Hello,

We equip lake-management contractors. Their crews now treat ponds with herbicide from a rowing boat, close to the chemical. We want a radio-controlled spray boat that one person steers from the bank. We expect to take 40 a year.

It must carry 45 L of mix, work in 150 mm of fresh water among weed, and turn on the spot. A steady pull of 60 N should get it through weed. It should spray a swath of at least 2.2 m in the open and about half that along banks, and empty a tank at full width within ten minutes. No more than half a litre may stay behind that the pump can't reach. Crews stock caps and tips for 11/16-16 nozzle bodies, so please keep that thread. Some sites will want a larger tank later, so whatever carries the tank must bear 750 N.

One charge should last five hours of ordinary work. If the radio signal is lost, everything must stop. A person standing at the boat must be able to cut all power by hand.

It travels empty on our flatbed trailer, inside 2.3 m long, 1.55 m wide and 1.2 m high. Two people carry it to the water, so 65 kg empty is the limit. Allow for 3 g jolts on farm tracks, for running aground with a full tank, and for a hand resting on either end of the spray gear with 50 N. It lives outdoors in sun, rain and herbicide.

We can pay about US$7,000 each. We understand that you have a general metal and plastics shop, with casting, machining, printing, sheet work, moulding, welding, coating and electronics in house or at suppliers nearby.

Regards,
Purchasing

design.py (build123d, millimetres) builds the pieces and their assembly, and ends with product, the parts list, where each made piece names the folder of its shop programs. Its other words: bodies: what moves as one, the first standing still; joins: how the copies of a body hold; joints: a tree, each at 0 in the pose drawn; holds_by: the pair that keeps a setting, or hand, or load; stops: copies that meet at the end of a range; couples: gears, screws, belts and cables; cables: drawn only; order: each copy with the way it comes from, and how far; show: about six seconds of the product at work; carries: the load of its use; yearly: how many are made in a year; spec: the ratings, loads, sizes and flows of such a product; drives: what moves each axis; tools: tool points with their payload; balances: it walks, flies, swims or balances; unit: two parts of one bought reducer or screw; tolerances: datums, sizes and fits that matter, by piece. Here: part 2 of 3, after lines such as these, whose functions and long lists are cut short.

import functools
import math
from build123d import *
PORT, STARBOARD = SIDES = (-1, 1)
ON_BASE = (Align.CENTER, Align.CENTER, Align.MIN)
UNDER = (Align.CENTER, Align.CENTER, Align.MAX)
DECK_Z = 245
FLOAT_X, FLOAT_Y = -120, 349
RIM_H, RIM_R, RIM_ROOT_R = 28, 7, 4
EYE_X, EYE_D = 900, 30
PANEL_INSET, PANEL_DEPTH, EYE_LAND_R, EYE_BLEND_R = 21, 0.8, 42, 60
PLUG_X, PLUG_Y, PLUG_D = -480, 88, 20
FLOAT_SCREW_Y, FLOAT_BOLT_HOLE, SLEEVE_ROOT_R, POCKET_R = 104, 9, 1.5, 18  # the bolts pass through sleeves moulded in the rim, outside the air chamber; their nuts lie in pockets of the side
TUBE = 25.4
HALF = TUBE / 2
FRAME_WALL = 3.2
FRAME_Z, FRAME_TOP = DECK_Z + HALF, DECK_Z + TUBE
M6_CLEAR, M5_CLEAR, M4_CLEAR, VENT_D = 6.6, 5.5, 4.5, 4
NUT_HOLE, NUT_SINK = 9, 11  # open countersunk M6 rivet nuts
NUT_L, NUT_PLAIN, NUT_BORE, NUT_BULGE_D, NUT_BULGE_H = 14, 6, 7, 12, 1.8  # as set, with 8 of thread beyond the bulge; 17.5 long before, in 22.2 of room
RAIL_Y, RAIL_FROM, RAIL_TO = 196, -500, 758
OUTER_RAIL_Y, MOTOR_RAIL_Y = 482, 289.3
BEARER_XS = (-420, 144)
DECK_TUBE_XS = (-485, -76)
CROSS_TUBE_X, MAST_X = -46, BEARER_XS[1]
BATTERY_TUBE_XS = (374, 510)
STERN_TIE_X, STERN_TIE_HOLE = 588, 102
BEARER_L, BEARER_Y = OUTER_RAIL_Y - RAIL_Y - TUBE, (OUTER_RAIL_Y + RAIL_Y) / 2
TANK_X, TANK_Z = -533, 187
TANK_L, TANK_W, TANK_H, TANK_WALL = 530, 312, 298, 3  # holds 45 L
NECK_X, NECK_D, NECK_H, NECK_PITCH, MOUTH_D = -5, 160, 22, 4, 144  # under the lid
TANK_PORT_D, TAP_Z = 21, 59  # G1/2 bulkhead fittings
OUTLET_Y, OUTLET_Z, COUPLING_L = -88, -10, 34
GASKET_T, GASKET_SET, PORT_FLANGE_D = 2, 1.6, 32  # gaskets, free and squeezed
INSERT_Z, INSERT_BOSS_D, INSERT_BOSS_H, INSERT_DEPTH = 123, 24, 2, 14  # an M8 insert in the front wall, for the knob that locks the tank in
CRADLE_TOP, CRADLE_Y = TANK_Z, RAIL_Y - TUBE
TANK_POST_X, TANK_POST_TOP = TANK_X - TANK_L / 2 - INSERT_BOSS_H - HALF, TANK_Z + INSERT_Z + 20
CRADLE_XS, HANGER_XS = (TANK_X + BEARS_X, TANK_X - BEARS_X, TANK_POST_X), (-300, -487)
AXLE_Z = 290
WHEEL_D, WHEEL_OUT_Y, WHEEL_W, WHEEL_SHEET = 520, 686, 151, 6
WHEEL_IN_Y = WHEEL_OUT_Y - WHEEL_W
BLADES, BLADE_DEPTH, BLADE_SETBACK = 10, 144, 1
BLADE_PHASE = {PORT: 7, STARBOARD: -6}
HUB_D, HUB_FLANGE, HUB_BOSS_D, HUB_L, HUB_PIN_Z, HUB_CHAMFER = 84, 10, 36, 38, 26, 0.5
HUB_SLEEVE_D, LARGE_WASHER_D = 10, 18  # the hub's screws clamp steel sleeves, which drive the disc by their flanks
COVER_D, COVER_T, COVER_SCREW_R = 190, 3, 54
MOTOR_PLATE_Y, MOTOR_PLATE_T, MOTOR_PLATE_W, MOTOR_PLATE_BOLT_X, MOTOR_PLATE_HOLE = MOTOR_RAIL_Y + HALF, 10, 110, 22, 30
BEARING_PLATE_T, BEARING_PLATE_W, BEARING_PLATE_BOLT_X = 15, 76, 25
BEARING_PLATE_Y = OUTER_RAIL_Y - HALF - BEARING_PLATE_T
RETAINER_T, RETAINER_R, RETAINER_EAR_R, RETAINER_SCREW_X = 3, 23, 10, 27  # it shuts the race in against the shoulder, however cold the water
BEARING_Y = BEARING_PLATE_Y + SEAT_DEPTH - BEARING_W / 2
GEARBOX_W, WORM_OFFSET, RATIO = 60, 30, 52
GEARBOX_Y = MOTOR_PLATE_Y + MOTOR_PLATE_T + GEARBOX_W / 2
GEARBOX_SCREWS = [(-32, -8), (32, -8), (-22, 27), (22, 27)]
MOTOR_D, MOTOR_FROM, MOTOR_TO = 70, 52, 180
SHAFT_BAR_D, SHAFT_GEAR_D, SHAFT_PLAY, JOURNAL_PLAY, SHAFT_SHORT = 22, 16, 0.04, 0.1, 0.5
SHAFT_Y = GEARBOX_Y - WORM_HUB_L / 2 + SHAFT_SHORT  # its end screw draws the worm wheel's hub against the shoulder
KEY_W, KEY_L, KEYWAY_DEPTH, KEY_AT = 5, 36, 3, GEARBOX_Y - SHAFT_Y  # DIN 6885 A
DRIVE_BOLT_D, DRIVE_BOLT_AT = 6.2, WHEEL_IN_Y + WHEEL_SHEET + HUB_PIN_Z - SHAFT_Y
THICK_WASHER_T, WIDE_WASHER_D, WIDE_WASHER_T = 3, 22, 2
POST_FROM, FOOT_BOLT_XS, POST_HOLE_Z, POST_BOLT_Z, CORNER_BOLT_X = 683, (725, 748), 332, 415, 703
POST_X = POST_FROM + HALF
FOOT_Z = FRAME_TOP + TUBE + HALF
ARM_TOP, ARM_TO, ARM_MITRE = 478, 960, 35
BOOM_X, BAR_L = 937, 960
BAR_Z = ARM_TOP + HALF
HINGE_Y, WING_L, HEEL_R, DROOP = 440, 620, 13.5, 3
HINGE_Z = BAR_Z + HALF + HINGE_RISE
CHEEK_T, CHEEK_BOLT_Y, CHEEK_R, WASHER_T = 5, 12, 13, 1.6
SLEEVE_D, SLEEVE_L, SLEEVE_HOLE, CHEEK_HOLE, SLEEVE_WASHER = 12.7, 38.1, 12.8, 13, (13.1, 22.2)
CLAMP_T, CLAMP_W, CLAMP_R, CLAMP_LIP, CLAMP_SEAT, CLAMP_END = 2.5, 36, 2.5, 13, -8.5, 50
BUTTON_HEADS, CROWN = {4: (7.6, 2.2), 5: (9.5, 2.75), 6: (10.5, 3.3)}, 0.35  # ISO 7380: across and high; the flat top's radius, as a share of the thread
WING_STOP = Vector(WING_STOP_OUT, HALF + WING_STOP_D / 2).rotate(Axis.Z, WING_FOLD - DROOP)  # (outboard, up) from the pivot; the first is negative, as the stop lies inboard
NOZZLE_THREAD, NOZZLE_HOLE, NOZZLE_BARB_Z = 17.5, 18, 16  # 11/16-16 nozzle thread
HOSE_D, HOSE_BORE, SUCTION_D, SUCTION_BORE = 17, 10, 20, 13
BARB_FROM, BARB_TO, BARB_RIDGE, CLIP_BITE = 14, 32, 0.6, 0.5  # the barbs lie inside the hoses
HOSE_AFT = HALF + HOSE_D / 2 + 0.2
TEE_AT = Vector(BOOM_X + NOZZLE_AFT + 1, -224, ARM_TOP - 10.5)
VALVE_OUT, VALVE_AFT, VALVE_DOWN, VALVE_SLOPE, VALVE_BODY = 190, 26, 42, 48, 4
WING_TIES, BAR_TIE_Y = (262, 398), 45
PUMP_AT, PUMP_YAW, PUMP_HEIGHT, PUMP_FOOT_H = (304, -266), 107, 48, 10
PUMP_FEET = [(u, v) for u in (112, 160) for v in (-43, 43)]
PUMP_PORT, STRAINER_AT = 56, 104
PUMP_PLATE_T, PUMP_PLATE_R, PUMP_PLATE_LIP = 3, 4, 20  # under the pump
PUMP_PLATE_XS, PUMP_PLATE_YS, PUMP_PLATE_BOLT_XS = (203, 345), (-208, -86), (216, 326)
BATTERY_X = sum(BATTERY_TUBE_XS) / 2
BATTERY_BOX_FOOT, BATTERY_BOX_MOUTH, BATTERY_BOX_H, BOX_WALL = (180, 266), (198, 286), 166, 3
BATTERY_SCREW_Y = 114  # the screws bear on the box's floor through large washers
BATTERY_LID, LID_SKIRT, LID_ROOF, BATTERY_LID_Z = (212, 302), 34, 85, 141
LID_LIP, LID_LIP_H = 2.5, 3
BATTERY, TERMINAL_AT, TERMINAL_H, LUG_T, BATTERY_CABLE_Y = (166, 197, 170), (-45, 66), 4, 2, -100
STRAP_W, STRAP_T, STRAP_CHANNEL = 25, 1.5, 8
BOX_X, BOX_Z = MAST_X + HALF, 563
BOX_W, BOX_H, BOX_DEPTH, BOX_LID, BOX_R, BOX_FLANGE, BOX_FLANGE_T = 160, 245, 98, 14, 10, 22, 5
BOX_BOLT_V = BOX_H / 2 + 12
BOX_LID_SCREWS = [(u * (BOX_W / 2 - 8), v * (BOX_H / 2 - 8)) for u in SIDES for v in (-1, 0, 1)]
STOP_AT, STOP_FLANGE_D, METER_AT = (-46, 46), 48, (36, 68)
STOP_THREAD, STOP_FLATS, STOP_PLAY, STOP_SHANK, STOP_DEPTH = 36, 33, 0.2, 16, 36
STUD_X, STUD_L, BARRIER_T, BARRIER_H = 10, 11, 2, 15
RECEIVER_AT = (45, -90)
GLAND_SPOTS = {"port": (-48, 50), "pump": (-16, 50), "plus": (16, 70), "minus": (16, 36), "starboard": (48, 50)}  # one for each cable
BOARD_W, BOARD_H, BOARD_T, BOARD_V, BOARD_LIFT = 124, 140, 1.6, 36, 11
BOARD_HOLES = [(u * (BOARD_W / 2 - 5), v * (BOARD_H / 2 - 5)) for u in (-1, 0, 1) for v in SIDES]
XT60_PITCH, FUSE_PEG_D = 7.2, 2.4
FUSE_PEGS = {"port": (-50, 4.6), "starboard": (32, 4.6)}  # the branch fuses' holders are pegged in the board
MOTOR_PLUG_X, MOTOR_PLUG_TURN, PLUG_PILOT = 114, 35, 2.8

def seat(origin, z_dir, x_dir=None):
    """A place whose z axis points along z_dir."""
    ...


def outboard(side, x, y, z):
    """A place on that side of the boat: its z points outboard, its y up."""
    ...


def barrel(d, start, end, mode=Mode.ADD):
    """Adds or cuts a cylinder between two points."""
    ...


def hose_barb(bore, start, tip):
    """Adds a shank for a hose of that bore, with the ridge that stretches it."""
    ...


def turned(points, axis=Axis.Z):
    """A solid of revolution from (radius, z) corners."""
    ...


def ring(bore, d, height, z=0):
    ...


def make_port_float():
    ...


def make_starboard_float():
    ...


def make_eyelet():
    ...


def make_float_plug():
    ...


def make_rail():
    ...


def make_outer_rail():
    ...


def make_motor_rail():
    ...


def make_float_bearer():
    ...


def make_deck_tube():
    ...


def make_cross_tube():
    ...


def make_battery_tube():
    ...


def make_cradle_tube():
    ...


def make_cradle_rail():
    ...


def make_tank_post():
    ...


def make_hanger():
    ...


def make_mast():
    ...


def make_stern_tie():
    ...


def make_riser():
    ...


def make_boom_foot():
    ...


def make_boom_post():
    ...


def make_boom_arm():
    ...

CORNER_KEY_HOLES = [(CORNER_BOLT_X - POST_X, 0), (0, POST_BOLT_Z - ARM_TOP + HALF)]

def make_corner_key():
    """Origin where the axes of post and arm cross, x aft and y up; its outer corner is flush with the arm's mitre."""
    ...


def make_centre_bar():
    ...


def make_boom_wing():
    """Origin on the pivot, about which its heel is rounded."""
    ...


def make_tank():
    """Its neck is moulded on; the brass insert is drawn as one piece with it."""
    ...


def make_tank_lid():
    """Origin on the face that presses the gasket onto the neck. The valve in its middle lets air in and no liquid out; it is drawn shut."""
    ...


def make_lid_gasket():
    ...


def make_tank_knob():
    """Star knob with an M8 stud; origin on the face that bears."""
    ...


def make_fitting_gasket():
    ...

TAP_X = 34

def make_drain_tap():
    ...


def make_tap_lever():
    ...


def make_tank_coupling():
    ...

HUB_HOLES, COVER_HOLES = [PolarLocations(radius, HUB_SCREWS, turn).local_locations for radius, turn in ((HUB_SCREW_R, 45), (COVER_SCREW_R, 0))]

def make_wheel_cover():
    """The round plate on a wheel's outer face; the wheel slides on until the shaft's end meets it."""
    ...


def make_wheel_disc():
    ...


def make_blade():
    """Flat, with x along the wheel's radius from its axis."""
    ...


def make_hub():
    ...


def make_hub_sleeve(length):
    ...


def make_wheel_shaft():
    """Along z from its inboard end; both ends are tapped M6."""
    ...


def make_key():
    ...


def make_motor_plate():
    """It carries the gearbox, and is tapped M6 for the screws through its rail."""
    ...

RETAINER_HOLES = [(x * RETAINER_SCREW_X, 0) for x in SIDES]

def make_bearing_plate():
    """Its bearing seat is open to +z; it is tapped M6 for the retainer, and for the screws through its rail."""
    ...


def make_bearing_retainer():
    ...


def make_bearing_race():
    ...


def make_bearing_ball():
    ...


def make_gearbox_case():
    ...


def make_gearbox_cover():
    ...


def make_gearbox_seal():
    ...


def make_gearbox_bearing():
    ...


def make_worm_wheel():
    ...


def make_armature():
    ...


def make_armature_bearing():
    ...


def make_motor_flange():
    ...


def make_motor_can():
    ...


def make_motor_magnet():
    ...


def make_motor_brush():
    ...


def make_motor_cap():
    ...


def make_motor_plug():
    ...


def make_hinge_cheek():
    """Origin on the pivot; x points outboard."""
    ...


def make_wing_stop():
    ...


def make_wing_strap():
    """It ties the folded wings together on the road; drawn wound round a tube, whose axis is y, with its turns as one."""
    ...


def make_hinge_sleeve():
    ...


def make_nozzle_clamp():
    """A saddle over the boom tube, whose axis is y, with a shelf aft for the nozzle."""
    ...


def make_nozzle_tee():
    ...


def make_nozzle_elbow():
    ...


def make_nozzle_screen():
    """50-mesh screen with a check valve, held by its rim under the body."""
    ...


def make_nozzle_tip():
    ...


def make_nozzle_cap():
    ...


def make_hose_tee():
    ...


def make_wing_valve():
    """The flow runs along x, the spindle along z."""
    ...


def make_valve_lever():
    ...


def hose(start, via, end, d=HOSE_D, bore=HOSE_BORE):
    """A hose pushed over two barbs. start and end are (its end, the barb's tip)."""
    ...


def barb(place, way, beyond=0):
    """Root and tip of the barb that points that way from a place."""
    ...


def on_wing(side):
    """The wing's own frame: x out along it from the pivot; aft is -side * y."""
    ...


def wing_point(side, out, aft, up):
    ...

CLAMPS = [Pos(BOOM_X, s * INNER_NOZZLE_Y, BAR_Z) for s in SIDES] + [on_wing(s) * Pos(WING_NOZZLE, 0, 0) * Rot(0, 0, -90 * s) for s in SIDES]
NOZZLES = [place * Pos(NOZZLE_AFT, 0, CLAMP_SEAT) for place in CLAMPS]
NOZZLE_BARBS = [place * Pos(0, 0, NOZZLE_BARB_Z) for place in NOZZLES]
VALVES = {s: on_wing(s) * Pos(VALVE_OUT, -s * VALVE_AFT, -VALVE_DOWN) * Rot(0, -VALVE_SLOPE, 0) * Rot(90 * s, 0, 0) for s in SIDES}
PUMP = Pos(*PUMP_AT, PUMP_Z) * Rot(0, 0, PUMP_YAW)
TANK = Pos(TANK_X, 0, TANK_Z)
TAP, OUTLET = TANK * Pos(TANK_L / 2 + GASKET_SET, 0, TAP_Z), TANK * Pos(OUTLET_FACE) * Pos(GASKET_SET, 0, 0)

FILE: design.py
HOSE_ENDS = {
    "suction": (barb(OUTLET, (1, 0, 0), COUPLING_L - BARB_FROM), barb(PUMP * Pos(0, STRAINER_AT, 0), (1, 0, 0), 14)),
    "feed": (barb(PUMP, (0, -1, 0), PUMP_PORT - 4), barb(Pos(TEE_AT), (-1, 0, 0))),
    "link": (barb(Pos(TEE_AT), (0, -1, 0)), barb(NOZZLE_BARBS[0], (0, 1, 0))),
    "centre": (barb(Pos(TEE_AT), (0, 1, 0)), barb(NOZZLE_BARBS[1], (0, -1, 0))),
    PORT: (barb(VALVES[PORT], (1, 0, 0), VALVE_BODY), barb(NOZZLE_BARBS[2], (0, 1, 0))),
    STARBOARD: (barb(VALVES[STARBOARD], (1, 0, 0), VALVE_BODY), barb(NOZZLE_BARBS[3], (0, -1, 0))),
    "loops": [end for s in SIDES for end in (barb(NOZZLE_BARBS[s > 0], (0, s, 0)), barb(VALVES[s], (-1, 0, 0), VALVE_BODY))],
}


def make_suction_hose():
    start, end = HOSE_ENDS["suction"]
    loop = [(-180, -97, 188), (-149, -108, 228), (-150, -84, 278), (-158, -24, 309), (-126, 43, 321), (-58, 68, 322), (8, 44, 322), (68, -9, 322), (115, -81, 322), (155, -159, 322)]
    return hose(start, loop, end, SUCTION_D, SUCTION_BORE)


def make_feed_hose():
    start, end = HOSE_ENDS["feed"]
    return hose(start, [(470, -229, 336), (585, -229, 363), (700, -229, 390), (800, -228, 418), (880, -225, 454)], end)


def make_link_hose():
    start, end = HOSE_ENDS["link"]
    return hose(start, [], end)


def make_centre_hose():
    start, end = HOSE_ENDS["centre"]
    x = BOOM_X + HOSE_AFT
    return hose(start, [(x + 8, -130, 471), (x + 3, -50, 483), (x, BAR_TIE_Y - 15, BAR_Z), (x, BAR_TIE_Y + 15, BAR_Z), (x + 1, 190, BAR_Z + 2), (x + 5, 270, BAR_Z + 5)], end)


def wing_hose(side):
    start, end = HOSE_ENDS[side]
    return hose(start, [wing_point(side, out, HOSE_AFT + off, 0) for out, off in ((WING_TIES[0], 0), (330, 1), (WING_TIES[1], 0), (480, 2))], end)


def make_port_wing_hose():
    return wing_hose(PORT)


def make_starboard_wing_hose():
    return wing_hose(STARBOARD)


def make_loop_end():
    # Each hinge's slack loop is one length of hose: its two ends on their barbs are pieces, what swings between them is among the cables
    return ring(HOSE_BORE, HOSE_D, BARB_TO - BARB_FROM)


def make_hose_clip(d):
    """As it is once its ear is pinched."""
    r = d / 2 - CLIP_BITE
    with BuildPart() as piece:
        Cylinder(r + 0.7, 7)
        with Locations((r + 1, 0)):
            Box(4, 6, 7)
        Cylinder(r, 7, mode=Mode.SUBTRACT)
    return piece.part


def make_cable_tie():
    """Round the boom tube, whose axis is z, and the hose at +x."""
    with BuildPart() as piece:
        with BuildSketch():
            for more, mode in ((1.2, Mode.ADD), (0, Mode.SUBTRACT)):
                with BuildSketch(mode=mode):
                    side, r = HALF + more, HOSE_D / 2 + more
                    Polygon((-side, -side), (HALF, -side), (HOSE_AFT + 0.4 * r, -0.92 * r), (HOSE_AFT + 0.4 * r, 0.92 * r), (HALF, side), (-side, side), align=None)
                    with Locations((HOSE_AFT, 0)):
                        Circle(r)
            with Locations((-HALF - 3, HALF - 2)):
                Rectangle(5, 6)
        extrude(amount=2.4, both=True)
    return piece.part


# ---------------------------------------------------------------- pump: x along its shaft from the ports (y) to the motor's end

PUMP_SCREWS = [Vector(0, 36 * math.cos(math.radians(a)), 36 * math.sin(math.radians(a))) for a in (45, 135, 225, 315)]


def make_pump_head():
    with BuildPart() as piece:
        for x, size in ((-22, 58), (6, 72), (24, 80)):
            with BuildSketch(Plane.YZ.offset(x)):
                RectangleRounded(size, size, 22)
        loft(ruled=True)
        barrel(82, (24, 0, 0), (58, 0, 0))
        for spot in PUMP_SCREWS:  # screw bosses
            barrel(15, spot * 1.12 + (4, 0, 0), spot * 1.12 + (52, 0, 0))
        barrel(30, (-6, 0, 0), (-6, 0, 39))  # bypass valve
        barrel(24, (0, -PUMP_PORT, 0), (0, PUMP_PORT, 0))
        barrel(66, (22, 0, 0), (58, 0, 0), Mode.SUBTRACT)
        barrel(40, (-8, 0, 0), (22, 0, 0), Mode.SUBTRACT)
        barrel(10, (0, -PUMP_PORT, 0), (0, PUMP_PORT, 0), Mode.SUBTRACT)
        for y in SIDES:  # 3/8 NPT ports
            barrel(17, (0, y * (PUMP_PORT - 14), 0), (0, y * PUMP_PORT, 0), Mode.SUBTRACT)
    return piece.part


def make_pump_diaphragm():
    with BuildPart() as piece:
        barrel(66, (22, 0, 0), (25, 0, 0))
        with Locations(Plane.YZ.offset(25)):
            with PolarLocations(19, 3):
                Cylinder(9, 9, align=ON_BASE)
    return piece.part


def make_pressure_switch():
    with BuildPart() as piece:
        barrel(44, (-52, 0, 0), (-22, 0, 0))
        fillet(piece.edges().sort_by(Axis.X)[0], 4)
        barrel(18, (-59, 0, 0), (-52, 0, 0))
        with Locations(Plane.YZ.offset(-46)):
            with PolarLocations(22, 6):
                Cylinder(4, 24, align=ON_BASE)
    return piece.part


def make_pump_shield():
    with BuildPart() as piece:
        barrel(78, (58, 0, 0), (68, 0, 0))
        barrel(8, (58, 0, 0), (68, 0, 0), Mode.SUBTRACT)
    return piece.part


def make_pump_motor():
    with BuildPart() as piece:
        barrel(74, (68, 0, 0), (188, 0, 0))
        fillet(piece.edges().sort_by(Axis.X)[-1], 7)
        barrel(54, (68, 0, 0), (176, 0, 0), Mode.SUBTRACT)
        barrel(8, (176, 0, 0), (184, 0, 0), Mode.SUBTRACT)
    return piece.part


def make_pump_rotor():
    with BuildPart() as piece:
        for d, start, end in ((7.9, 44, 183.8), (50, 85, 150), (20, 150, 170)):  # shaft, armature, commutator
            barrel(d, (start, 0, 0), (end, 0, 0))
        barrel(54, (37, 0, 0), (47, 0, 0.5))  # wobble plate
    return piece.part


def make_pump_base():
    (first, side), (last, _) = PUMP_FEET[1], PUMP_FEET[-1]
    with BuildPart() as piece:
        with Locations(((first + last) / 2, 0, 6 - PUMP_HEIGHT)):
            Box(last - first + 14, 2 * side, 3, align=ON_BASE)
            Box(last - first + 14, 36, 12, align=ON_BASE)
        barrel(74, (68, 0, 0), (188, 0, 0), Mode.SUBTRACT)
        with Locations(*[(u, v, -PUMP_HEIGHT) for u, v in PUMP_FEET]):
            Cylinder(9, PUMP_FOOT_H, align=ON_BASE)
            Cylinder(M4_CLEAR / 2, PUMP_FOOT_H, align=ON_BASE, mode=Mode.SUBTRACT)
    return piece.part


def make_outlet_barb():
    with BuildPart() as piece:
        barrel(17, (0, 12 - PUMP_PORT, 0), (0, -PUMP_PORT, 0))
        with BuildSketch(Plane.XZ.offset(PUMP_PORT)):
            RegularPolygon(11, 6, major_radius=False)
        extrude(amount=BARB_FROM - 4)
        hose_barb(HOSE_BORE, (0, -PUMP_PORT, 0), (0, 4 - PUMP_PORT - BARB_TO, 0))
        barrel(7, (0, 0, 0), (0, -100, 0), Mode.SUBTRACT)
    return piece.part


def make_strainer():
    with BuildPart() as piece:
        barrel(17, (0, PUMP_PORT - 12, 0), (0, PUMP_PORT, 0))
        barrel(27, (0, PUMP_PORT, 0), (0, STRAINER_AT, 0))
        barrel(44, (0, STRAINER_AT, -16), (0, STRAINER_AT, 15))
        barrel(20, (0, STRAINER_AT, 0), (BARB_FROM + 14, STRAINER_AT, 0))
        hose_barb(SUCTION_BORE, (0, STRAINER_AT, 0), (BARB_TO + 14, STRAINER_AT, 0))
        barrel(36, (0, STRAINER_AT, -12), (0, STRAINER_AT, 15), Mode.SUBTRACT)
        barrel(10, (0, 0, 0), (0, STRAINER_AT, 0), Mode.SUBTRACT)
        barrel(10, (0, STRAINER_AT, 0), (60, STRAINER_AT, 0), Mode.SUBTRACT)
    return piece.part


def make_strainer_bowl():
    with BuildPart() as piece:
        Cylinder(23, 30, align=ON_BASE)
        fillet(piece.edges().sort_by(Axis.Z)[-1], 14)
        offset(amount=-3, openings=piece.faces().sort_by(Axis.Z)[0])
    return piece.part


PUMP_FOOT_SPOTS = [tuple((PUMP * Pos(u, v)).position)[:2] for u, v in PUMP_FEET]


def make_pump_plate():
    """In the boat's x and y, its underside at z = 0; the aft edge is turned up."""
    (x0, x1), (y0, y1), t = PUMP_PLATE_XS, PUMP_PLATE_YS, PUMP_PLATE_T
    with BuildPart() as piece:
        with BuildSketch(Plane.XZ.offset(-y0)) as section:
            Polygon((x0, 0), (x1, 0), (x1, PUMP_PLATE_LIP), (x1 - t, PUMP_PLATE_LIP), (x1 - t, t), (x0, t), align=None)
            fillet(section.vertices().sort_by_distance((x1 - t, t))[0], PUMP_PLATE_R)
            fillet(section.vertices().sort_by_distance((x1, 0))[0], PUMP_PLATE_R + t)
        extrude(amount=y0 - y1)
        fillet(piece.edges().filter_by(Axis.Z).group_by(Axis.X)[0], 6)
        with Locations(*[(x, -RAIL_Y, t) for x in PUMP_PLATE_BOLT_XS]):
            Hole(M6_CLEAR / 2)
        with Locations(*[(x, y, t) for x, y in PUMP_FOOT_SPOTS]):
            Hole(M4_CLEAR / 2)
    return piece.part


# ---------------------------------------------------------------- battery, its box and strap: origin under the middle of the box

def make_battery_box():
    with BuildPart() as piece:
        for wall, mode in ((0, Mode.ADD), (BOX_WALL, Mode.SUBTRACT)):
            for (length, width), z in ((BATTERY_BOX_FOOT, wall), (BATTERY_BOX_MOUTH, BATTERY_BOX_H)):
                with BuildSketch(Plane.XY.offset(z)):
                    RectangleRounded(length - 2 * wall, width - 2 * wall, 14 - wall)
            loft(mode=mode)
        for y in SIDES:
            with Locations((0, y * 140, 118)):  # handles
                Box(104, 24, 16, align=(Align.CENTER, Align.MIN if y > 0 else Align.MAX, Align.CENTER))
            with Locations((0, y * 151, 118)):
                Box(88, 12, 16, mode=Mode.SUBTRACT)
            with Locations(*[(x, y * (BATTERY[1] / 2 + 0.5), BOX_WALL) for x in (-30, 30)]):  # ribs that locate the battery
                Box(3, 32, 50, align=(Align.CENTER, Align.MIN if y > 0 else Align.MAX, Align.MIN))
        with Locations(*[(x - BATTERY_X, y * BATTERY_SCREW_Y, BOX_WALL) for x in BATTERY_TUBE_XS for y in SIDES]):
            Hole(M6_CLEAR / 2, depth=BOX_WALL)
        with Locations((-100, BATTERY_CABLE_Y, BATTERY_BOX_H)):
            Box(30, 24, 36, mode=Mode.SUBTRACT)
    return piece.part


def lid_body(wall):
    """Skirt and hipped roof; the front third, over the terminals, is narrower."""
    length, width = BATTERY_LID
    with BuildPart() as body:
        for aft, front, half, top_front, top_half in ((length / 2, -32, width / 2, -14, 124), (0, -length / 2, width / 2 - 4, -74, 100)):
            for z, x0, x1, y in ((0, front, aft, half), (LID_SKIRT, front, aft, half), (LID_ROOF - wall, top_front, aft - 40 * (aft > 0), top_half)):
                with BuildSketch(Plane.XY.offset(z)):
                    with Locations(((x0 + x1) / 2, 0)):
                        RectangleRounded(x1 - x0 - 2 * wall, 2 * (y - wall), 12 - wall)
            loft(ruled=True)
            if not wall:  # the skirt's lip
                with BuildSketch():
                    with Locations(((front + aft) / 2, 0)):
                        RectangleRounded(aft - front + 2 * LID_LIP, 2 * (half + LID_LIP), 12 + LID_LIP)
                extrude(amount=LID_LIP_H)
        with BuildSketch(Plane.XZ):  # the strap's channel
            Polygon((-length, LID_ROOF - STRAP_CHANNEL - wall), (length, LID_ROOF - STRAP_CHANNEL - wall), (length, LID_ROOF), (-length, LID_ROOF), align=None)
        extrude(amount=34 + wall, both=True, mode=Mode.SUBTRACT)
        with Locations(*[(length / 2 - 20, y * 63, LID_SKIRT + 11 - wall) for y in SIDES]):  # vent pockets
            Box(46 + 2 * wall, 30 + 2 * wall, LID_ROOF, align=ON_BASE, mode=Mode.SUBTRACT)
        with Locations(*[(-length / 2, y * 84, LID_SKIRT + 22 - wall) for y in SIDES]):  # steps in the front slope
            Box(64 + 2 * wall, 26 + 2 * wall, LID_ROOF, align=ON_BASE, mode=Mode.SUBTRACT)
    return body.part


def make_battery_lid():
    outside, room = lid_body(0), lid_body(2.5)
    with BuildPart() as piece:
        add(outside)
        add(room, mode=Mode.SUBTRACT)
        with Locations(*[(x * 100, y * 50, BATTERY_BOX_H - BATTERY_LID_Z) for x in SIDES for y in SIDES]):  # ledges that rest on the box
            Box(9, 20, 4, align=ON_BASE)
        with Locations((-BATTERY_LID[0] / 2, BATTERY_CABLE_Y, 0)):
            Box(12, 24, 52, mode=Mode.SUBTRACT)
        with Locations(*[(BATTERY_LID[0] / 2 - 42, y * 63 + k * 8, LID_SKIRT + 26) for y in SIDES for k in (-1, 0, 1)]):
            Box(10, 3, 20, mode=Mode.SUBTRACT)
    return piece.part


def make_battery():
    with BuildPart() as piece:
        Box(*BATTERY, align=ON_BASE)
        fillet(piece.edges().filter_by(Axis.Z), 8)
        with Locations(*[(TERMINAL_AT[0], y * TERMINAL_AT[1], BATTERY[2]) for y in SIDES]):  # M8 terminals
            Cylinder(10, TERMINAL_H, align=ON_BASE)
            with Locations((0, 0, TERMINAL_H)):
                Hole(4, depth=14)
    return piece.part


def make_main_fuse():
    """Origin on the terminal that its foot is bolted to."""
    with BuildPart() as piece:
        with Locations((0, 20, 0)):
            Box(22, 62, LUG_T, align=ON_BASE)
        with Locations((0, 34, 0)):
            Box(22, 34, 18, align=ON_BASE)
        fillet(piece.edges().filter_by(Axis.Z), 2)
        Hole(4.2)
    return piece.part


def make_ring_lug():
    with BuildPart() as piece:
        Cylinder(8, LUG_T, align=ON_BASE)
        with Locations((0, -12, 0)):
            Box(9, 16, LUG_T, align=ON_BASE)
        barrel(9, (0, -12, 4.5), (0, -22, 4.5))
        Hole(4.2)
    return piece.part


STRAP_TOP = BATTERY_LID_Z + LID_ROOF - STRAP_CHANNEL


def make_strap():
    """Over the lid and under both battery tubes."""
    half, tube, eave = BATTERY_LID[0] / 2, BATTERY_TUBE_XS[1] - BATTERY_X + HALF, BATTERY_LID_Z + LID_SKIRT
    slope = 1 - STRAP_CHANNEL / (LID_ROOF - LID_SKIRT)
    foot, lip = BATTERY_BOX_FOOT[0] / 2, half + LID_LIP
    with BuildPart() as piece:
        with BuildSketch(Plane.XZ):
            path = Polygon((-tube, -TUBE), (tube, -TUBE), (foot, 0), (lip, BATTERY_LID_Z), (lip, BATTERY_LID_Z + LID_LIP_H), (half, eave), (half - 40 * slope, STRAP_TOP),
                           (32 * slope - half, STRAP_TOP), (-half, eave), (-lip, BATTERY_LID_Z + LID_LIP_H), (-lip, BATTERY_LID_Z), (-foot, 0), align=None)
            offset(amount=STRAP_T)
            add(path, mode=Mode.SUBTRACT)
        extrude(amount=STRAP_W / 2, both=True)
    return piece.part


def make_buckle():
    with BuildPart() as piece:
        Box(44, 32, 9, align=ON_BASE)
        fillet(piece.edges().filter_by(Axis.Y).group_by(Axis.Z)[-1], 4)
    return piece.part


# ---------------------------------------------------------------- control box: origin in the middle of its back, y up, z aft

def make_control_box():
    with BuildPart() as piece:
        with BuildSketch():
            RectangleRounded(BOX_W, BOX_H, BOX_R)
        extrude(amount=BOX_DEPTH)
        with BuildSketch():
            RectangleRounded(BOX_W - 30, BOX_H + 2 * BOX_FLANGE, 6)
        extrude(amount=BOX_FLANGE_T)
        with BuildSketch(Plane.XY.offset(BOX_WALL)):
            RectangleRounded(BOX_W - 2 * BOX_WALL, BOX_H - 2 * BOX_WALL, BOX_R - BOX_WALL)
            with Locations(*BOX_LID_SCREWS):
                Circle(6, mode=Mode.SUBTRACT)
        extrude(amount=BOX_DEPTH, mode=Mode.SUBTRACT)
        with Locations(*[(u, v + BOARD_V, BOARD_LIFT) for u, v in BOARD_HOLES]):
            Cylinder(3.5, BOARD_LIFT - BOX_WALL, align=UNDER)
            Hole(1.5, depth=7)
        with Locations(*[(u, v, BOX_DEPTH) for u, v in BOX_LID_SCREWS]):
            Hole(2, depth=12)
        with Locations(*[(0, v * BOX_BOLT_V, BOX_FLANGE_T) for v in SIDES]):
            Hole(M6_CLEAR / 2, depth=BOX_FLANGE_T)
        for u, w in GLAND_SPOTS.values():
            barrel(16, (u, -BOX_H / 2, w), (u, 5 - BOX_H / 2, w), Mode.SUBTRACT)
        with BuildSketch(Plane.YZ.offset(-BOX_W / 2)):
            with Locations(STOP_AT):
                Circle((STOP_THREAD + STOP_PLAY) / 2)
                Rectangle(STOP_FLATS + STOP_PLAY, STOP_FLANGE_D, mode=Mode.INTERSECT)
        extrude(amount=BOX_WALL, mode=Mode.SUBTRACT)
        with Locations((METER_AT[0], BOX_H / 2, METER_AT[1])):
            Box(26, 10, 40, mode=Mode.SUBTRACT)
    return piece.part


def make_control_lid():
    with BuildPart() as piece:
        with BuildSketch():
            RectangleRounded(BOX_W, BOX_H, BOX_R)
        extrude(amount=BOX_LID)
        fillet(piece.edges().group_by(Axis.Z)[-1], 3)
        with BuildSketch():
            RectangleRounded(BOX_W - 2 * BOX_WALL, BOX_H - 2 * BOX_WALL, BOX_R - BOX_WALL)
            with Locations(*BOX_LID_SCREWS):
                Circle(6, mode=Mode.SUBTRACT)
        extrude(amount=BOX_LID - BOX_WALL, mode=Mode.SUBTRACT)
        with Locations(*[(u, v, BOX_LID) for u, v in BOX_LID_SCREWS]):
            CounterBoreHole(M4_CLEAR / 2, 4.3, 3.5)
    return piece.part


def make_controller_board():
    with BuildPart() as piece:
        with BuildSketch():
            Rectangle(BOARD_W, BOARD_H)
            with Locations(*BOARD_HOLES):
                Circle(1.6, mode=Mode.SUBTRACT)
            with Locations(*FUSE_PEGS.values()):
                Circle(FUSE_PEG_D / 2, mode=Mode.SUBTRACT)
        extrude(amount=BOARD_T)
    return piece.part


def make_stop_switch():
    """Its flange bears on the gasket at z = 0; two M5 studs stand behind it."""
    body, shank, flange = STOP_FLATS / 2 - 0.5, STOP_THREAD / 2, STOP_FLANGE_D / 2
    with BuildPart() as piece:
        add(turned([(0, -STOP_DEPTH), (body, -STOP_DEPTH), (body, -STOP_SHANK), (shank, -STOP_SHANK), (shank, 0), (flange, 0), (flange - 1, 4),
                    (6.05, 4), (6.05, -6.9), (8.1, -6.9), (8.1, -10), (0, -10)]))
        with Locations(*[(0, y * (STOP_FLATS / 2 + 5), 0) for y in SIDES]):
            Box(STOP_THREAD, 10, STOP_SHANK, align=UNDER, mode=Mode.SUBTRACT)
        with Locations(*[(x * STUD_X, 0, -STOP_DEPTH) for x in SIDES]):
            Cylinder(2.5, STUD_L, align=UNDER)
        with Locations((0, 0, -STOP_DEPTH)):
            Box(BARRIER_T, 2 * body - 1, BARRIER_H, align=UNDER)
    return piece.part


def make_switch_gasket():
    return ring(STOP_THREAD, STOP_FLANGE_D, GASKET_T)


def make_stop_knob():
    with BuildPart() as piece:
        add(turned([(0, -10), (8, -10), (8, -7), (6, -7), (6, 4.2), (20, 4.2), (20, 9), (12, 20), (0, 22)]))
        with BuildSketch(Plane.XY.offset(9)):
            SlotOverall(34, 10)
        extrude(amount=19)
        fillet(piece.edges().group_by(Axis.Z)[-1], 3)
    return piece.part


def make_battery_meter():
    with BuildPart() as piece:
        Box(32, 46, 3, align=ON_BASE)
        Box(26, 40, 18, align=UNDER)
        with Locations((0, 0, 3)):
            Box(18, 32, 1, align=UNDER, mode=Mode.SUBTRACT)
    return piece.part


def make_receiver():
    with BuildPart() as piece:
        Box(26, 46, 15, align=ON_BASE)
        fillet(piece.edges().filter_by(Axis.Z), 3)
        barrel(3, (0, 23, 7), (0, 50, 7))  # aerial
    return piece.part


def make_gland():
    with BuildPart() as piece:
        add(turned([(0, -8), (8, -8), (8, 0), (7.6, 0), (7.6, 5.5), (10.6, 5.5), (10.6, 20), (7.6, 25), (0, 25)]))
        with BuildSketch():
            RegularPolygon(9.5, 6, major_radius=False)
        extrude(amount=3.5)
        Hole(5)
    return piece.part


# ---------------------------------------------------------------- fasteners

def make_button_screw(d, length):
    head, height = BUTTON_HEADS[d]
    with BuildPart() as piece:
        with BuildSketch(Plane.XZ):
            with BuildLine():
                Polyline((CROWN * d, height), (0, height), (0, -length), (d / 2 - 0.5, -length), (d / 2, 0.5 - length), (d / 2, 0), (head / 2, 0), (head / 2, 0.15 * height))
                RadiusArc((head / 2, 0.15 * height), (CROWN * d, height), -d)
            make_face()
        revolve(axis=Axis.Z)
        with BuildSketch(Plane.XY.offset(height)):
            RegularPolygon(0.32 * d, 6, major_radius=False)
        extrude(amount=-0.6 * height, mode=Mode.SUBTRACT)
    return piece.part


def make_pan_screw(d, length):
    head, height = {3: (5.6, 2.4), 3.5: (6.6, 2.9), 4: (8, 3.1)}[d]
    with BuildPart() as piece:
        Cylinder(head / 2, height, align=ON_BASE)
        fillet(piece.edges().sort_by(Axis.Z)[-1], 0.5 * height)
        Cylinder(d / 2, length, align=UNDER)
        with Locations((0, 0, height)):
            for turn in (0, 90):
                Box(d, 0.2 * d, height, rotation=(0, 0, turn), mode=Mode.SUBTRACT)
    return piece.part


def make_hex_bolt(d, length, flats, height):
    with BuildPart() as piece:
        with BuildSketch():
            RegularPolygon(flats / 2, 6, major_radius=False)
        extrude(amount=height)
        Cylinder(d / 2, length, align=UNDER)
    return piece.part


def make_nut(d, flats, height, collar=0):
    with BuildPart() as piece:
        with BuildSketch():
            RegularPolygon(flats / 2, 6, major_radius=False)
        extrude(amount=height)
        if collar:
            with Locations((0, 0, height)):
                Cone(0.47 * flats, 0.4 * flats, collar, align=ON_BASE)
        Hole(d / 2)
    return piece.part


def make_eye_nut():
    with BuildPart() as piece:
        with Locations((0, 0, 18)):
            Torus(14, 4, rotation=(90, 0, 0))
        Cone(10, 8.5, 8.5, align=ON_BASE)
        Cylinder(3, 12, align=ON_BASE, mode=Mode.SUBTRACT)
    return piece.part


def make_rivet_nut():
    """As set: its thin shank has folded into a bulge under the tube's wall."""
    shank, bulge, under = NUT_HOLE / 2, NUT_BULGE_D / 2, -FRAME_WALL - NUT_BULGE_H
    return turned([(3, -NUT_L), (shank, -NUT_L), (shank, under), (bulge, under), (bulge, -FRAME_WALL), (shank, -FRAME_WALL), (shank, -1), (NUT_SINK / 2, 0),
                   (NUT_BORE / 2, 0), (NUT_BORE / 2, -NUT_PLAIN), (3, -NUT_PLAIN)])


# ---------------------------------------------------------------- places

def along_y(x, y, z):
    return Pos(x, y, z) * Rot(0, 0, 90)


def upright(x, y):
    """A tube whose own x is the boat's z; its vent faces forward."""
    return seat((x, y, 0), (1, 0, 0), (0, 0, 1))


def on_axle(side, y):
    """A place on the wheel axis that turns with that wheel."""
    return Pos(0, 0, AXLE_Z) * Rot(0, BLADE_PHASE[side], 0) * outboard(side, 0, y, 0)


FLIP = Rot(180, 0, 0)
GEARBOXES = [Pos(0, s * GEARBOX_Y, AXLE_Z) for s in SIDES]
MOTORS = [place * Pos(-WORM_OFFSET, 0, 0) for place in GEARBOXES]
GEARBOX_FACES = [place * Rot(90 * y, 0, 0) for place in GEARBOXES for y in SIDES]
DISC_FACES = [place for s in SIDES for place in (on_axle(s, WHEEL_IN_Y), on_axle(s, WHEEL_OUT_Y) * FLIP)]
COVERS = [on_axle(s, WHEEL_OUT_Y) for s in SIDES]
HUB_SCREW_SEATS = [face * Pos(0, 0, -COVER_T * (k % 2)) * spot * FLIP for k, face in enumerate(DISC_FACES) for spot in HUB_HOLES]
COVER_SCREW_SEATS = [place * Pos(0, 0, COVER_T) * spot for place in COVERS for spot in COVER_HOLES]
FLOAT_SCREW_SPOTS = [(x, s * FLOAT_Y + y * FLOAT_SCREW_Y) for s in SIDES for x in BEARER_XS for y in SIDES]
BATTERY_SCREW_SPOTS = [(x, y * BATTERY_SCREW_Y) for x in BATTERY_TUBE_XS for y in SIDES]
CORNER_KEYS = [seat((POST_X, s * RAIL_Y, ARM_TOP - HALF), (0, -1, 0), (1, 0, 0)) for s in SIDES]
CORNERS = [place * Pos(x, y) for x, y in CORNER_KEY_HOLES for place in CORNER_KEYS]
PIVOTS = [seat((BOOM_X, s * HINGE_Y, HINGE_Z), (1, 0, 0), (0, 1, 0)) for s in SIDES]
CHEEK_BOLTS = [place * Pos(u * CHEEK_BOLT_Y, BAR_Z - HINGE_Z, 0) for place in PIVOTS for u in SIDES]
CHEEK_OUT = HALF + WASHER_T + CHEEK_T
CHEEKS = [place * Pos(0, 0, z * (CHEEK_OUT - CHEEK_T / 2)) * Rot(0, 90 - 90 * s, 0) * Pos(0, 0, -CHEEK_T / 2) for s, place in zip(SIDES, PIVOTS) for z in SIDES]
WING_STOPS = [place * Pos(s * WING_STOP.X, WING_STOP.Y) for s, place in zip(SIDES, PIVOTS)]
HINGE_BOLTS = PIVOTS + CHEEK_BOLTS + WING_STOPS
RETAINERS = [outboard(s, 0, BEARING_PLATE_Y, AXLE_Z) * Rot(0, 180, 0) for s in SIDES]
BEARING_SCREW_SEATS = [outboard(s, x * BEARING_PLATE_BOLT_X, OUTER_RAIL_Y + HALF, FRAME_Z) for s in SIDES for x in SIDES]
BOX = seat((BOX_X, 0, BOX_Z), (1, 0, 0), (0, 1, 0))
STOP = BOX * seat((-BOX_W / 2 - GASKET_SET, *STOP_AT), (-1, 0, 0), (0, 0, 1))
GLANDS = {name: BOX * seat((u, -BOX_H / 2, w), (0, -1, 0), (0, 0, 1)) for name, (u, w) in GLAND_SPOTS.items()}
BOARD = BOX * Pos(0, BOARD_V, BOARD_LIFT)
BATTERY_BOX = Pos(BATTERY_X, 0, FRAME_TOP)
TERMINAL_Z = BOX_WALL + BATTERY[2] + TERMINAL_H
TERMINALS = [BATTERY_BOX * Pos(TERMINAL_AT[0], y * TERMINAL_AT[1], TERMINAL_Z) for y in SIDES]
MOTOR_PLUGS = {s: Pos(MOTOR_PLUG_X, s * MOTOR_RAIL_Y, FRAME_TOP) * Rot(0, 0, -s * MOTOR_PLUG_TURN) for s in SIDES}


def clip_places(*hoses):
    return [seat((root + tip) / 2, tip - root) for name in hoses for root, tip in HOSE_ENDS[name]]


if __name__ == "__main__":
    rail, outer_rail, motor_rail, bearer, deck_tube = make_rail(), make_outer_rail(), make_motor_rail(), make_float_bearer(), make_deck_tube()
    cross_tube, battery_tube, cradle_tube, hanger, stern_tie = make_cross_tube(), make_battery_tube(), make_cradle_tube(), make_hanger(), make_stern_tie()
    riser, foot, post, arm, wing = make_riser(), make_boom_foot(), make_boom_post(), make_boom_arm(), make_boom_wing()
    disc, blade, hub, shaft, cheek, clamp = make_wheel_disc(), make_blade(), make_hub(), make_wheel_shaft(), make_hinge_cheek(), make_nozzle_clamp()
    motor_plate, bearing_plate, case, armature = make_motor_plate(), make_bearing_plate(), make_gearbox_case(), make_armature()
    screw = {size: make_button_screw(*size) for size in ((4, 20), (5, 20), (5, 35), (6, 16), (6, 20), (6, 35), (6, 40), (6, 45), (6, 50), (6, 60), (6, 65), (6, 70))}
    nut = {4: make_nut(4, 7, 3.2, 1.8), 5: make_nut(5, 8, 4.7, 1.5), 6: make_nut(6, 10, 5.2, 1.8)}
    washer, thick_washer, wide_washer = ring(6.4, 12, WASHER_T), ring(6.4, 17, THICK_WASHER_T), ring(6.6, WIDE_WASHER_D, WIDE_WASHER_T)
    large_washer, sleeve_washer = ring(6.4, LARGE_WASHER_D, WASHER_T), ring(*SLEEVE_WASHER, WASHER_T)
    rivet_nut, clip, tie = make_rivet_nut(), make_hose_clip(HOSE_D), make_cable_tie()

    assembly = Compound(children=[
        Pos(FLOAT_X, -FLOAT_Y, DECK_Z) * make_port_float(),  # Port float
        Pos(FLOAT_X, FLOAT_Y, DECK_Z) * make_starboard_float(),  # Starboard float
        *[Pos(FLOAT_X + x * EYE_X, s * FLOAT_Y, DECK_Z) * make_eyelet() for s in SIDES for x in SIDES],  # Eyelet
        *[Pos(FLOAT_X + PLUG_X, s * (FLOAT_Y + PLUG_Y), DECK_Z - PANEL_DEPTH) * make_float_plug() for s in SIDES],  # Float plug
        *[Pos(x, y, FRAME_TOP) * thick_washer for x, y in FLOAT_SCREW_SPOTS],  # Float washer
        *[Pos(x, y, FRAME_TOP + THICK_WASHER_T) * screw[6, 70] for x, y in FLOAT_SCREW_SPOTS],  # Float screw
        *[Pos(x, y, DECK_Z - RIM_H) * FLIP * wide_washer for x, y in FLOAT_SCREW_SPOTS],  # Rim washer
        *[Pos(x, y, DECK_Z - RIM_H - WIDE_WASHER_T) * FLIP * nut[6] for x, y in FLOAT_SCREW_SPOTS],  # Float nut

        *[Pos(0, s * RAIL_Y, FRAME_Z) * rail for s in SIDES],  # Rail
        *[Pos(0, s * OUTER_RAIL_Y, FRAME_Z) * outer_rail for s in SIDES],  # Outer rail
        *[Pos(0, s * MOTOR_RAIL_Y, FRAME_Z) * motor_rail for s in SIDES],  # Motor rail
        *[Pos(x, s * BEARER_Y, FRAME_Z) * Rot(0, 0, 90 * s) * bearer for s in SIDES for x in BEARER_XS],  # Float bearer
        *[along_y(x, s * BEARER_Y, FRAME_Z) * deck_tube for s in SIDES for x in DECK_TUBE_XS],  # Deck tube

        *[along_y(x, 0, FRAME_Z) * cross_tube for x in (CROSS_TUBE_X, MAST_X)],  # Cross tube
        *[along_y(x, 0, FRAME_Z) * battery_tube for x in BATTERY_TUBE_XS],  # Battery tube
        *[upright(x, s * CRADLE_Y) * hanger for x in HANGER_XS for s in SIDES],  # Hanger
        *[Pos(0, s * CRADLE_Y, CRADLE_TOP - HALF) * make_cradle_rail() for s in SIDES],  # Cradle rail
        *[along_y(x, 0, CRADLE_TOP - HALF) * cradle_tube for x in CRADLE_XS],  # Cradle tube
        upright(TANK_POST_X, 0) * make_tank_post(),  # Tank post
        upright(MAST_X, 0) * make_mast(),  # Mast
        *[Pos(0, s * RAIL_Y, FRAME_TOP + HALF) * riser for s in SIDES],  # Riser
        *[Pos(x, y, FRAME_TOP) * rivet_nut for x, y in [*[(x, -RAIL_Y) for x in PUMP_PLATE_BOLT_XS], *[(STERN_TIE_X, s * RAIL_Y) for s in SIDES], *BATTERY_SCREW_SPOTS]],  # Frame rivet nut
        *[Pos(x, s * RAIL_Y, FRAME_TOP + TUBE) * rivet_nut for s in SIDES for x in FOOT_BOLT_XS],  # Riser rivet nut

        *[outboard(s, 0, MOTOR_PLATE_Y, AXLE_Z) * motor_plate for s in SIDES],  # Motor plate
        *[outboard(s, 0, BEARING_PLATE_Y + BEARING_PLATE_T, AXLE_Z) * Rot(0, 180, 0) * bearing_plate for s in SIDES],  # Bearing plate
        *[outboard(s, x * MOTOR_PLATE_BOLT_X, MOTOR_RAIL_Y - HALF, FRAME_Z) * FLIP * screw[6, 35] for s in SIDES for x in SIDES],  # Motor plate screw
        *[place * thick_washer for place in BEARING_SCREW_SEATS],  # Bearing plate washer
        *[place * Pos(0, 0, THICK_WASHER_T) * screw[6, 40] for place in BEARING_SCREW_SEATS],  # Bearing plate screw
        *[on_axle(s, BEARING_Y) * make_bearing_race() for s in SIDES],  # Outboard bearing race
        *[on_axle(s, BEARING_Y) * make_bearing_ball() for s in SIDES],  # Outboard bearing ball
        *[place * make_bearing_retainer() for place in RETAINERS],  # Bearing retainer
        *[place * Pos(x, y, RETAINER_T) * screw[6, 16] for place in RETAINERS for x, y in RETAINER_HOLES],  # Retainer screw
        *[on_axle(s, SHAFT_Y) * shaft for s in SIDES],  # Wheel shaft
        *[on_axle(s, GEARBOX_Y) * seat((0, SHAFT_GEAR_D / 2 - KEYWAY_DEPTH, 0), (0, 1, 0), (0, 0, 1)) * make_key() for s in SIDES],  # Key
        *[on_axle(s, SHAFT_Y - SHAFT_SHORT) * FLIP * wide_washer for s in SIDES],  # Shaft washer
        *[on_axle(s, SHAFT_Y - SHAFT_SHORT - WIDE_WASHER_T) * FLIP * screw[6, 16] for s in SIDES],  # Shaft screw
        *[place * case for place in GEARBOXES],  # Gearbox case
        *[place * make_gearbox_cover() for place in GEARBOX_FACES],  # Gearbox cover
        *[place * make_gearbox_seal() for place in GEARBOX_FACES],  # Gearbox seal
        *[place * make_gearbox_bearing() for place in GEARBOX_FACES],  # Gearbox bearing
        *[on_axle(s, GEARBOX_Y) * make_worm_wheel() for s in SIDES],  # Worm wheel
        *[place * armature for place in MOTORS],  # Armature
        *[place * Pos(0, 0, z) * make_armature_bearing() for place in MOTORS for z in (-36, 35, MOTOR_TO + 1)],  # Armature bearing
        *[place * make_motor_flange() for place in MOTORS],  # Motor flange
        *[place * make_motor_can() for place in MOTORS],  # Motor can
        *[place * Rot(0, 0, turn) * make_motor_magnet() for place in MOTORS for turn in (25, 205)],  # Motor magnet
        *[place * Rot(0, 0, turn) * make_motor_brush() for place in MOTORS for turn in (90, 270)],  # Motor brush
        *[place * make_motor_cap() for place in MOTORS],  # Motor cap
        *[outboard(s, x, MOTOR_PLATE_Y, AXLE_Z + z) * FLIP * screw[5, 20] for s in SIDES for x, z in GEARBOX_SCREWS],  # Gearbox screw
        *[MOTOR_PLUGS[s] * make_motor_plug() for s in SIDES],  # Motor plug
        *[MOTOR_PLUGS[s] * Pos(0, 0, 13) * make_pan_screw(3.5, 22) for s in SIDES],  # Plug screw

        *[place * disc for place in DISC_FACES],  # Wheel disc
        *[on_axle(s, WHEEL_OUT_Y - WHEEL_W / 2) * Rot(0, 0, 90 + k * 360 / BLADES) * Rot(90, 0, 0) * Pos(0, 0, -WHEEL_SHEET / 2) * blade for s in SIDES for k in range(BLADES)],  # Blade
        *[place * Pos(0, 0, WHEEL_SHEET) * hub for place in DISC_FACES],  # Hub
        *[face * spot * make_hub_sleeve(WHEEL_SHEET) for face in DISC_FACES[::2] for spot in HUB_HOLES],  # Inner hub sleeve
        *[face * Pos(0, 0, -COVER_T) * spot * make_hub_sleeve(WHEEL_SHEET + COVER_T) for face in DISC_FACES[1::2] for spot in HUB_HOLES],  # Outer hub sleeve
        *[place * large_washer for place in HUB_SCREW_SEATS],  # Hub washer
        *[place * Pos(0, 0, WASHER_T) * screw[6, 20] for place in HUB_SCREW_SEATS],  # Hub screw
        *[place * make_wheel_cover() for place in COVERS],  # Wheel cover
        *[place * Pos(0, 0, z) * washer for place in COVER_SCREW_SEATS for z in (0, -COVER_T - WHEEL_SHEET - WASHER_T)],  # Cover washer
        *[place * Pos(0, 0, WASHER_T) * screw[6, 20] for place in COVER_SCREW_SEATS],  # Cover screw
        *[place * Pos(0, 0, -COVER_T - WHEEL_SHEET - WASHER_T) * FLIP * nut[6] for place in COVER_SCREW_SEATS],  # Cover nut
        *[on_axle(s, SHAFT_Y + DRIVE_BOLT_AT) * Rot(0, 90, 0) * Pos(0, 0, HUB_BOSS_D / 2) * screw[6, 45] for s in SIDES],  # Drive bolt
        *[on_axle(s, SHAFT_Y + DRIVE_BOLT_AT) * Rot(0, -90, 0) * Pos(0, 0, HUB_BOSS_D / 2) * nut[6] for s in SIDES],  # Drive nut
        *[place * Pos(0, 0, COVER_T) * wide_washer for place in COVERS],  # End washer
        *[place * Pos(0, 0, COVER_T + WIDE_WASHER_T) * screw[6, 16] for place in COVERS],  # End screw

        along_y(STERN_TIE_X, 0, FRAME_TOP + HALF) * stern_tie,  # Stern tie-1
        along_y(FOOT_BOLT_XS[0], 0, FOOT_Z + TUBE) * stern_tie,  # Stern tie-2
        *[Pos(STERN_TIE_X, s * RAIL_Y, FRAME_TOP + TUBE) * screw[6, 40] for s in SIDES],  # Tie screw
        *[Pos(0, s * RAIL_Y, FOOT_Z) * foot for s in SIDES],  # Boom foot
        *[upright(POST_X, s * RAIL_Y) * post for s in SIDES],  # Boom post
        *[Pos(0, s * RAIL_Y, ARM_TOP - HALF) * arm for s in SIDES],  # Boom arm
        *[place * make_corner_key() for place in CORNER_KEYS],  # Corner key
        *[place * Pos(0, 0, HALF) * screw[6, 35] for place in CORNERS],  # Corner bolt
        *[place * Pos(0, 0, -HALF) * FLIP * nut[6] for place in CORNERS],  # Corner nut
        *[Pos(FOOT_BOLT_XS[0], s * RAIL_Y, FOOT_Z + HALF + TUBE) * screw[6, 65] for s in SIDES],  # Long foot screw
        *[Pos(FOOT_BOLT_XS[1], s * RAIL_Y, FOOT_Z + HALF) * screw[6, 40] for s in SIDES],  # Foot screw
        along_y(BOOM_X, 0, BAR_Z) * make_centre_bar(),  # Centre bar
        *[Pos(BOOM_X, s * RAIL_Y, BAR_Z + HALF) * screw[6, 60] for s in SIDES],  # Bar bolt
        *[Pos(BOOM_X, s * RAIL_Y, ARM_TOP - TUBE) * FLIP * nut[6] for s in SIDES],  # Bar nut
        *[on_wing(s) * wing for s in SIDES],  # Boom wing
        *[place * cheek for place in CHEEKS],  # Hinge cheek
        *[place * make_wing_stop() for place in WING_STOPS],  # Wing stop
        Pos(FOOT_BOLT_XS[0], 0, FOOT_Z + TUBE) * make_wing_strap(),  # Wing strap
        Pos(FOOT_BOLT_XS[0], 0, FOOT_Z + TUBE + HALF + STRAP_T) * make_buckle(),  # Wing buckle
        *[place * Pos(0, 0, z) * sleeve_washer for place in PIVOTS for z in (-HALF - WASHER_T, HALF)],  # Hinge washer
        *[place * Pos(0, 0, z) * sleeve_washer for place in CHEEK_BOLTS for z in (-HALF - WASHER_T, HALF)],  # Cheek washer
        *[place * make_hinge_sleeve() for place in HINGE_BOLTS],  # Hinge sleeve
        *[place * Pos(0, 0, z) * large_washer for z in (CHEEK_OUT, -CHEEK_OUT - WASHER_T) for place in HINGE_BOLTS],  # Hinge bolt washer
        *[place * Pos(0, 0, CHEEK_OUT + WASHER_T) * screw[6, 50] for place in HINGE_BOLTS],  # Hinge bolt
        *[place * Pos(0, 0, -CHEEK_OUT - WASHER_T) * FLIP * nut[6] for place in HINGE_BOLTS],  # Hinge nut
        *[place * clamp for place in CLAMPS],  # Nozzle clamp
        *[place * Pos(0, 0, HALF + CLAMP_T) * screw[5, 35] for place in CLAMPS],  # Clamp bolt
        *[place * Pos(0, 0, -HALF) * FLIP * nut[5] for place in CLAMPS],  # Clamp nut
        *[place * make_nozzle_tee() for place in NOZZLES[:2]],  # Nozzle tee
        *[place * Rot(0, 0, turn) * make_nozzle_elbow() for place, turn in zip(NOZZLES[2:], (0, 180))],  # Nozzle elbow
        *[place * Pos(0, 0, -CLAMP_T) * FLIP * make_nut(NOZZLE_THREAD, 22, 7) for place in NOZZLES],  # Nozzle nut
        *[place * make_nozzle_screen() for place in NOZZLES],  # Nozzle screen
        *[place * Rot(0, 0, 90) * make_nozzle_tip() for place in NOZZLES],  # Nozzle tip
        *[place * Rot(0, 0, 55) * make_nozzle_cap() for place in NOZZLES],  # Nozzle cap
        Pos(TEE_AT) * make_hose_tee(),  # Hose tee
        *[VALVES[s] * make_wing_valve() for s in SIDES],  # Wing valve
        *[VALVES[s] * make_valve_lever() for s in SIDES],  # Valve lever
        Pos() * make_suction_hose(),  # Suction hose
        Pos() * make_feed_hose(),  # Feed hose
        Pos() * make_link_hose(),  # Link hose
        Pos() * make_centre_hose(),  # Centre hose
        Pos() * make_port_wing_hose(),  # Port wing hose
        Pos() * make_starboard_wing_hose(),  # Starboard wing hose
        *[seat(root, tip - root) * make_loop_end() for root, tip in HOSE_ENDS["loops"]],  # Loop end
        *[place * make_hose_clip(SUCTION_D) for place in clip_places("suction")],  # Suction clip
        *[place * clip for place in clip_places("feed", "link", "centre", PORT, STARBOARD, "loops")],  # Hose clip
        seat((BOOM_X, BAR_TIE_Y, BAR_Z), (0, -1, 0), (1, 0, 0)) * tie,  # Cable tie-1
        *[on_wing(s) * seat((out, 0, 0), (-s, 0, 0), (0, -s, 0)) * tie for s in SIDES for out in WING_TIES],  # Cable tie

        TANK * make_tank(),  # Tank
        seat((TANK_POST_X - HALF, 0, TANK_Z + INSERT_Z), (-1, 0, 0)) * make_tank_knob(),  # Tank knob
        TANK * Pos(NECK_X, 0, TANK_H + NECK_H) * make_lid_gasket(),  # Lid gasket
        TANK * Pos(NECK_X, 0, TANK_H + NECK_H + GASKET_SET) * make_tank_lid(),  # Tank lid
        *[place * Rot(0, -90, 0) * make_fitting_gasket() for place in (TAP, OUTLET)],  # Fitting gasket
        TAP * make_drain_tap(),  # Drain tap
        TAP * Pos(TAP_X, 0, 0) * make_tap_lever(),  # Tap lever
        OUTLET * make_tank_coupling(),  # Tank coupling
        *[place * Pos(-GASKET_SET - TANK_WALL, 0, 0) * Rot(0, -90, 0) * make_nut(TANK_PORT_D, 27, 8) for place in (TAP, OUTLET)],  # Back nut

        Pos(0, 0, FRAME_TOP) * make_pump_plate(),  # Pump plate
        *[Pos(x, -RAIL_Y, FRAME_TOP + PUMP_PLATE_T) * screw[6, 16] for x in PUMP_PLATE_BOLT_XS],  # Pump plate screw
        PUMP * make_pump_head(),  # Pump head
        PUMP * make_pump_diaphragm(),  # Pump diaphragm
        PUMP * make_pressure_switch(),  # Pressure switch
        PUMP * make_pump_shield(),  # Pump shield
        PUMP * make_pump_motor(),  # Pump motor
        PUMP * make_pump_rotor(),  # Pump rotor
        PUMP * make_pump_base(),  # Pump base
        *[PUMP * Pos(u, v, PUMP_FOOT_H - PUMP_HEIGHT) * screw[4, 20] for u, v in PUMP_FEET],  # Pump screw
        *[Pos(x, y, FRAME_TOP) * FLIP * nut[4] for x, y in PUMP_FOOT_SPOTS],  # Pump nut
        PUMP * make_outlet_barb(),  # Outlet barb
        PUMP * make_strainer(),  # Strainer
        PUMP * Pos(0, STRAINER_AT, 15) * make_strainer_bowl(),  # Strainer bowl

        BATTERY_BOX * make_battery_box(),  # Battery box
        *[Pos(x, y, FRAME_TOP + BOX_WALL) * large_washer for x, y in BATTERY_SCREW_SPOTS],  # Battery box washer
        *[Pos(x, y, FRAME_TOP + BOX_WALL + WASHER_T) * screw[6, 20] for x, y in BATTERY_SCREW_SPOTS],  # Battery box screw
        BATTERY_BOX * Pos(0, 0, BOX_WALL) * make_battery(),  # Battery
        TERMINALS[0] * make_main_fuse(),  # Main fuse
        TERMINALS[1] * make_ring_lug(),  # Ring lug
        *[place * Pos(0, 0, LUG_T) * make_hex_bolt(8, 12, 13, 5.3) for place in TERMINALS],  # Terminal bolt
        BATTERY_BOX * Pos(0, 0, BATTERY_LID_Z) * make_battery_lid(),  # Battery lid
        BATTERY_BOX * make_strap(),  # Battery strap
        BATTERY_BOX * Pos(45, 0, STRAP_TOP + STRAP_T) * make_buckle(),  # Strap buckle

        BOX * make_control_box(),  # Control box
        *[BOX * Pos(0, v * BOX_BOLT_V, BOX_FLANGE_T) * large_washer for v in SIDES],  # Mast washer
        *[BOX * Pos(0, v * BOX_BOLT_V, BOX_FLANGE_T + WASHER_T) * screw[6, 40] for v in SIDES],  # Mast bolt
        BOX * Pos(0, -BOX_BOLT_V, -TUBE) * FLIP * nut[6],  # Mast nut
        BOX * Pos(0, BOX_BOLT_V, -TUBE) * FLIP * make_eye_nut(),  # Mast eye
        BOX * Pos(0, 0, BOX_DEPTH) * make_control_lid(),  # Control lid
        *[BOX * Pos(u, v, BOX_DEPTH + BOX_LID - 3.5) * make_pan_screw(4, 20) for u, v in BOX_LID_SCREWS],  # Lid screw
        BOARD * make_controller_board(),  # Controller board
        *[BOARD * Pos(u, v, BOARD_T) * make_pan_screw(3, 8) for u, v in BOARD_HOLES],  # Board screw
        STOP * make_stop_switch(),  # Stop switch
        STOP * make_stop_knob(),  # Stop knob
        STOP * FLIP * make_switch_gasket(),  # Switch gasket
        STOP * Pos(0, 0, -GASKET_SET - BOX_WALL) * FLIP * make_nut(STOP_THREAD, 44, 7),  # Switch nut
        BOX * seat((METER_AT[0], BOX_H / 2, METER_AT[1]), (0, 1, 0), (1, 0, 0)) * make_battery_meter(),  # Battery meter
        BOX * Pos(*RECEIVER_AT, BOX_WALL) * make_receiver(),  # Radio receiver
        *[place * make_gland() for place in GLANDS.values()],  # Cable gland
        *[place * Pos(0, 0, -BOX_WALL) * FLIP * make_nut(16, 20, 4.5) for place in GLANDS.values()],  # Gland nut
    ])


def made(finish, material, *names, **more):
    return {name: {"folder": name.lower().replace(" ", "_"), "material": material, "finish": finish, **more} for name in names}


def bought(what, finish, *names, **more):
    return {name: {"bought": what, "finish": finish, **more} for name in names}


def thread(male, d, pitch, start, end):
    return {"male": male, "d": d, "pitch": pitch, "from": list(start), "to": list(end)}


def copies(name, *numbers):
    return [f"{name}-{n}" for n in numbers]


def first(name, count):
    return copies(name, *range(1, count + 1))


def per_side(side, counts):
    """That side's copies of pieces that stand so many times on each side, port first."""
    return [f"{name}-{n + count * (side > 0)}" for name, count in counts.items() for n in range(1, count + 1)]


ALUMINIUM, STAINLESS, BLACK, YELLOW, RED, WHITE = "aluminium", "stainless steel", "#17181b plastic", "#f7cf12 plastic", "#e8283c plastic", "#eef1f5 plastic"
GEARMOTOR = "worm gearbox motor 12 V 10 A, 52:1, 40 rpm, 10 N m rated and 15 N m peak, 16 mm hollow bore, brushed, with suppression capacitors and a self-resetting thermal cut-out"
SPRAY_PUMP = "diaphragm pump with brushed motor 12 V 6 A, 8.3 L/min, suppression capacitors and 60 psi pressure switch"
BATTERY_CASE = "marine battery box with vented lid, UV-stabilised PP"
ENCLOSURE = "flanged IP66 enclosure 245 x 160 x 112 with gasket and vent, UV-stabilised PC"
STOP_SWITCH = "sealed battery cut-out stop switch 12 V 100 A, IP67, with red knob, flatted M36 shank and terminal barrier"
TANK_LID = "screw lid 160 mm with gasket and breather valve"
DRAIN_TAP = "drain tap G1/2 with FKM seals"
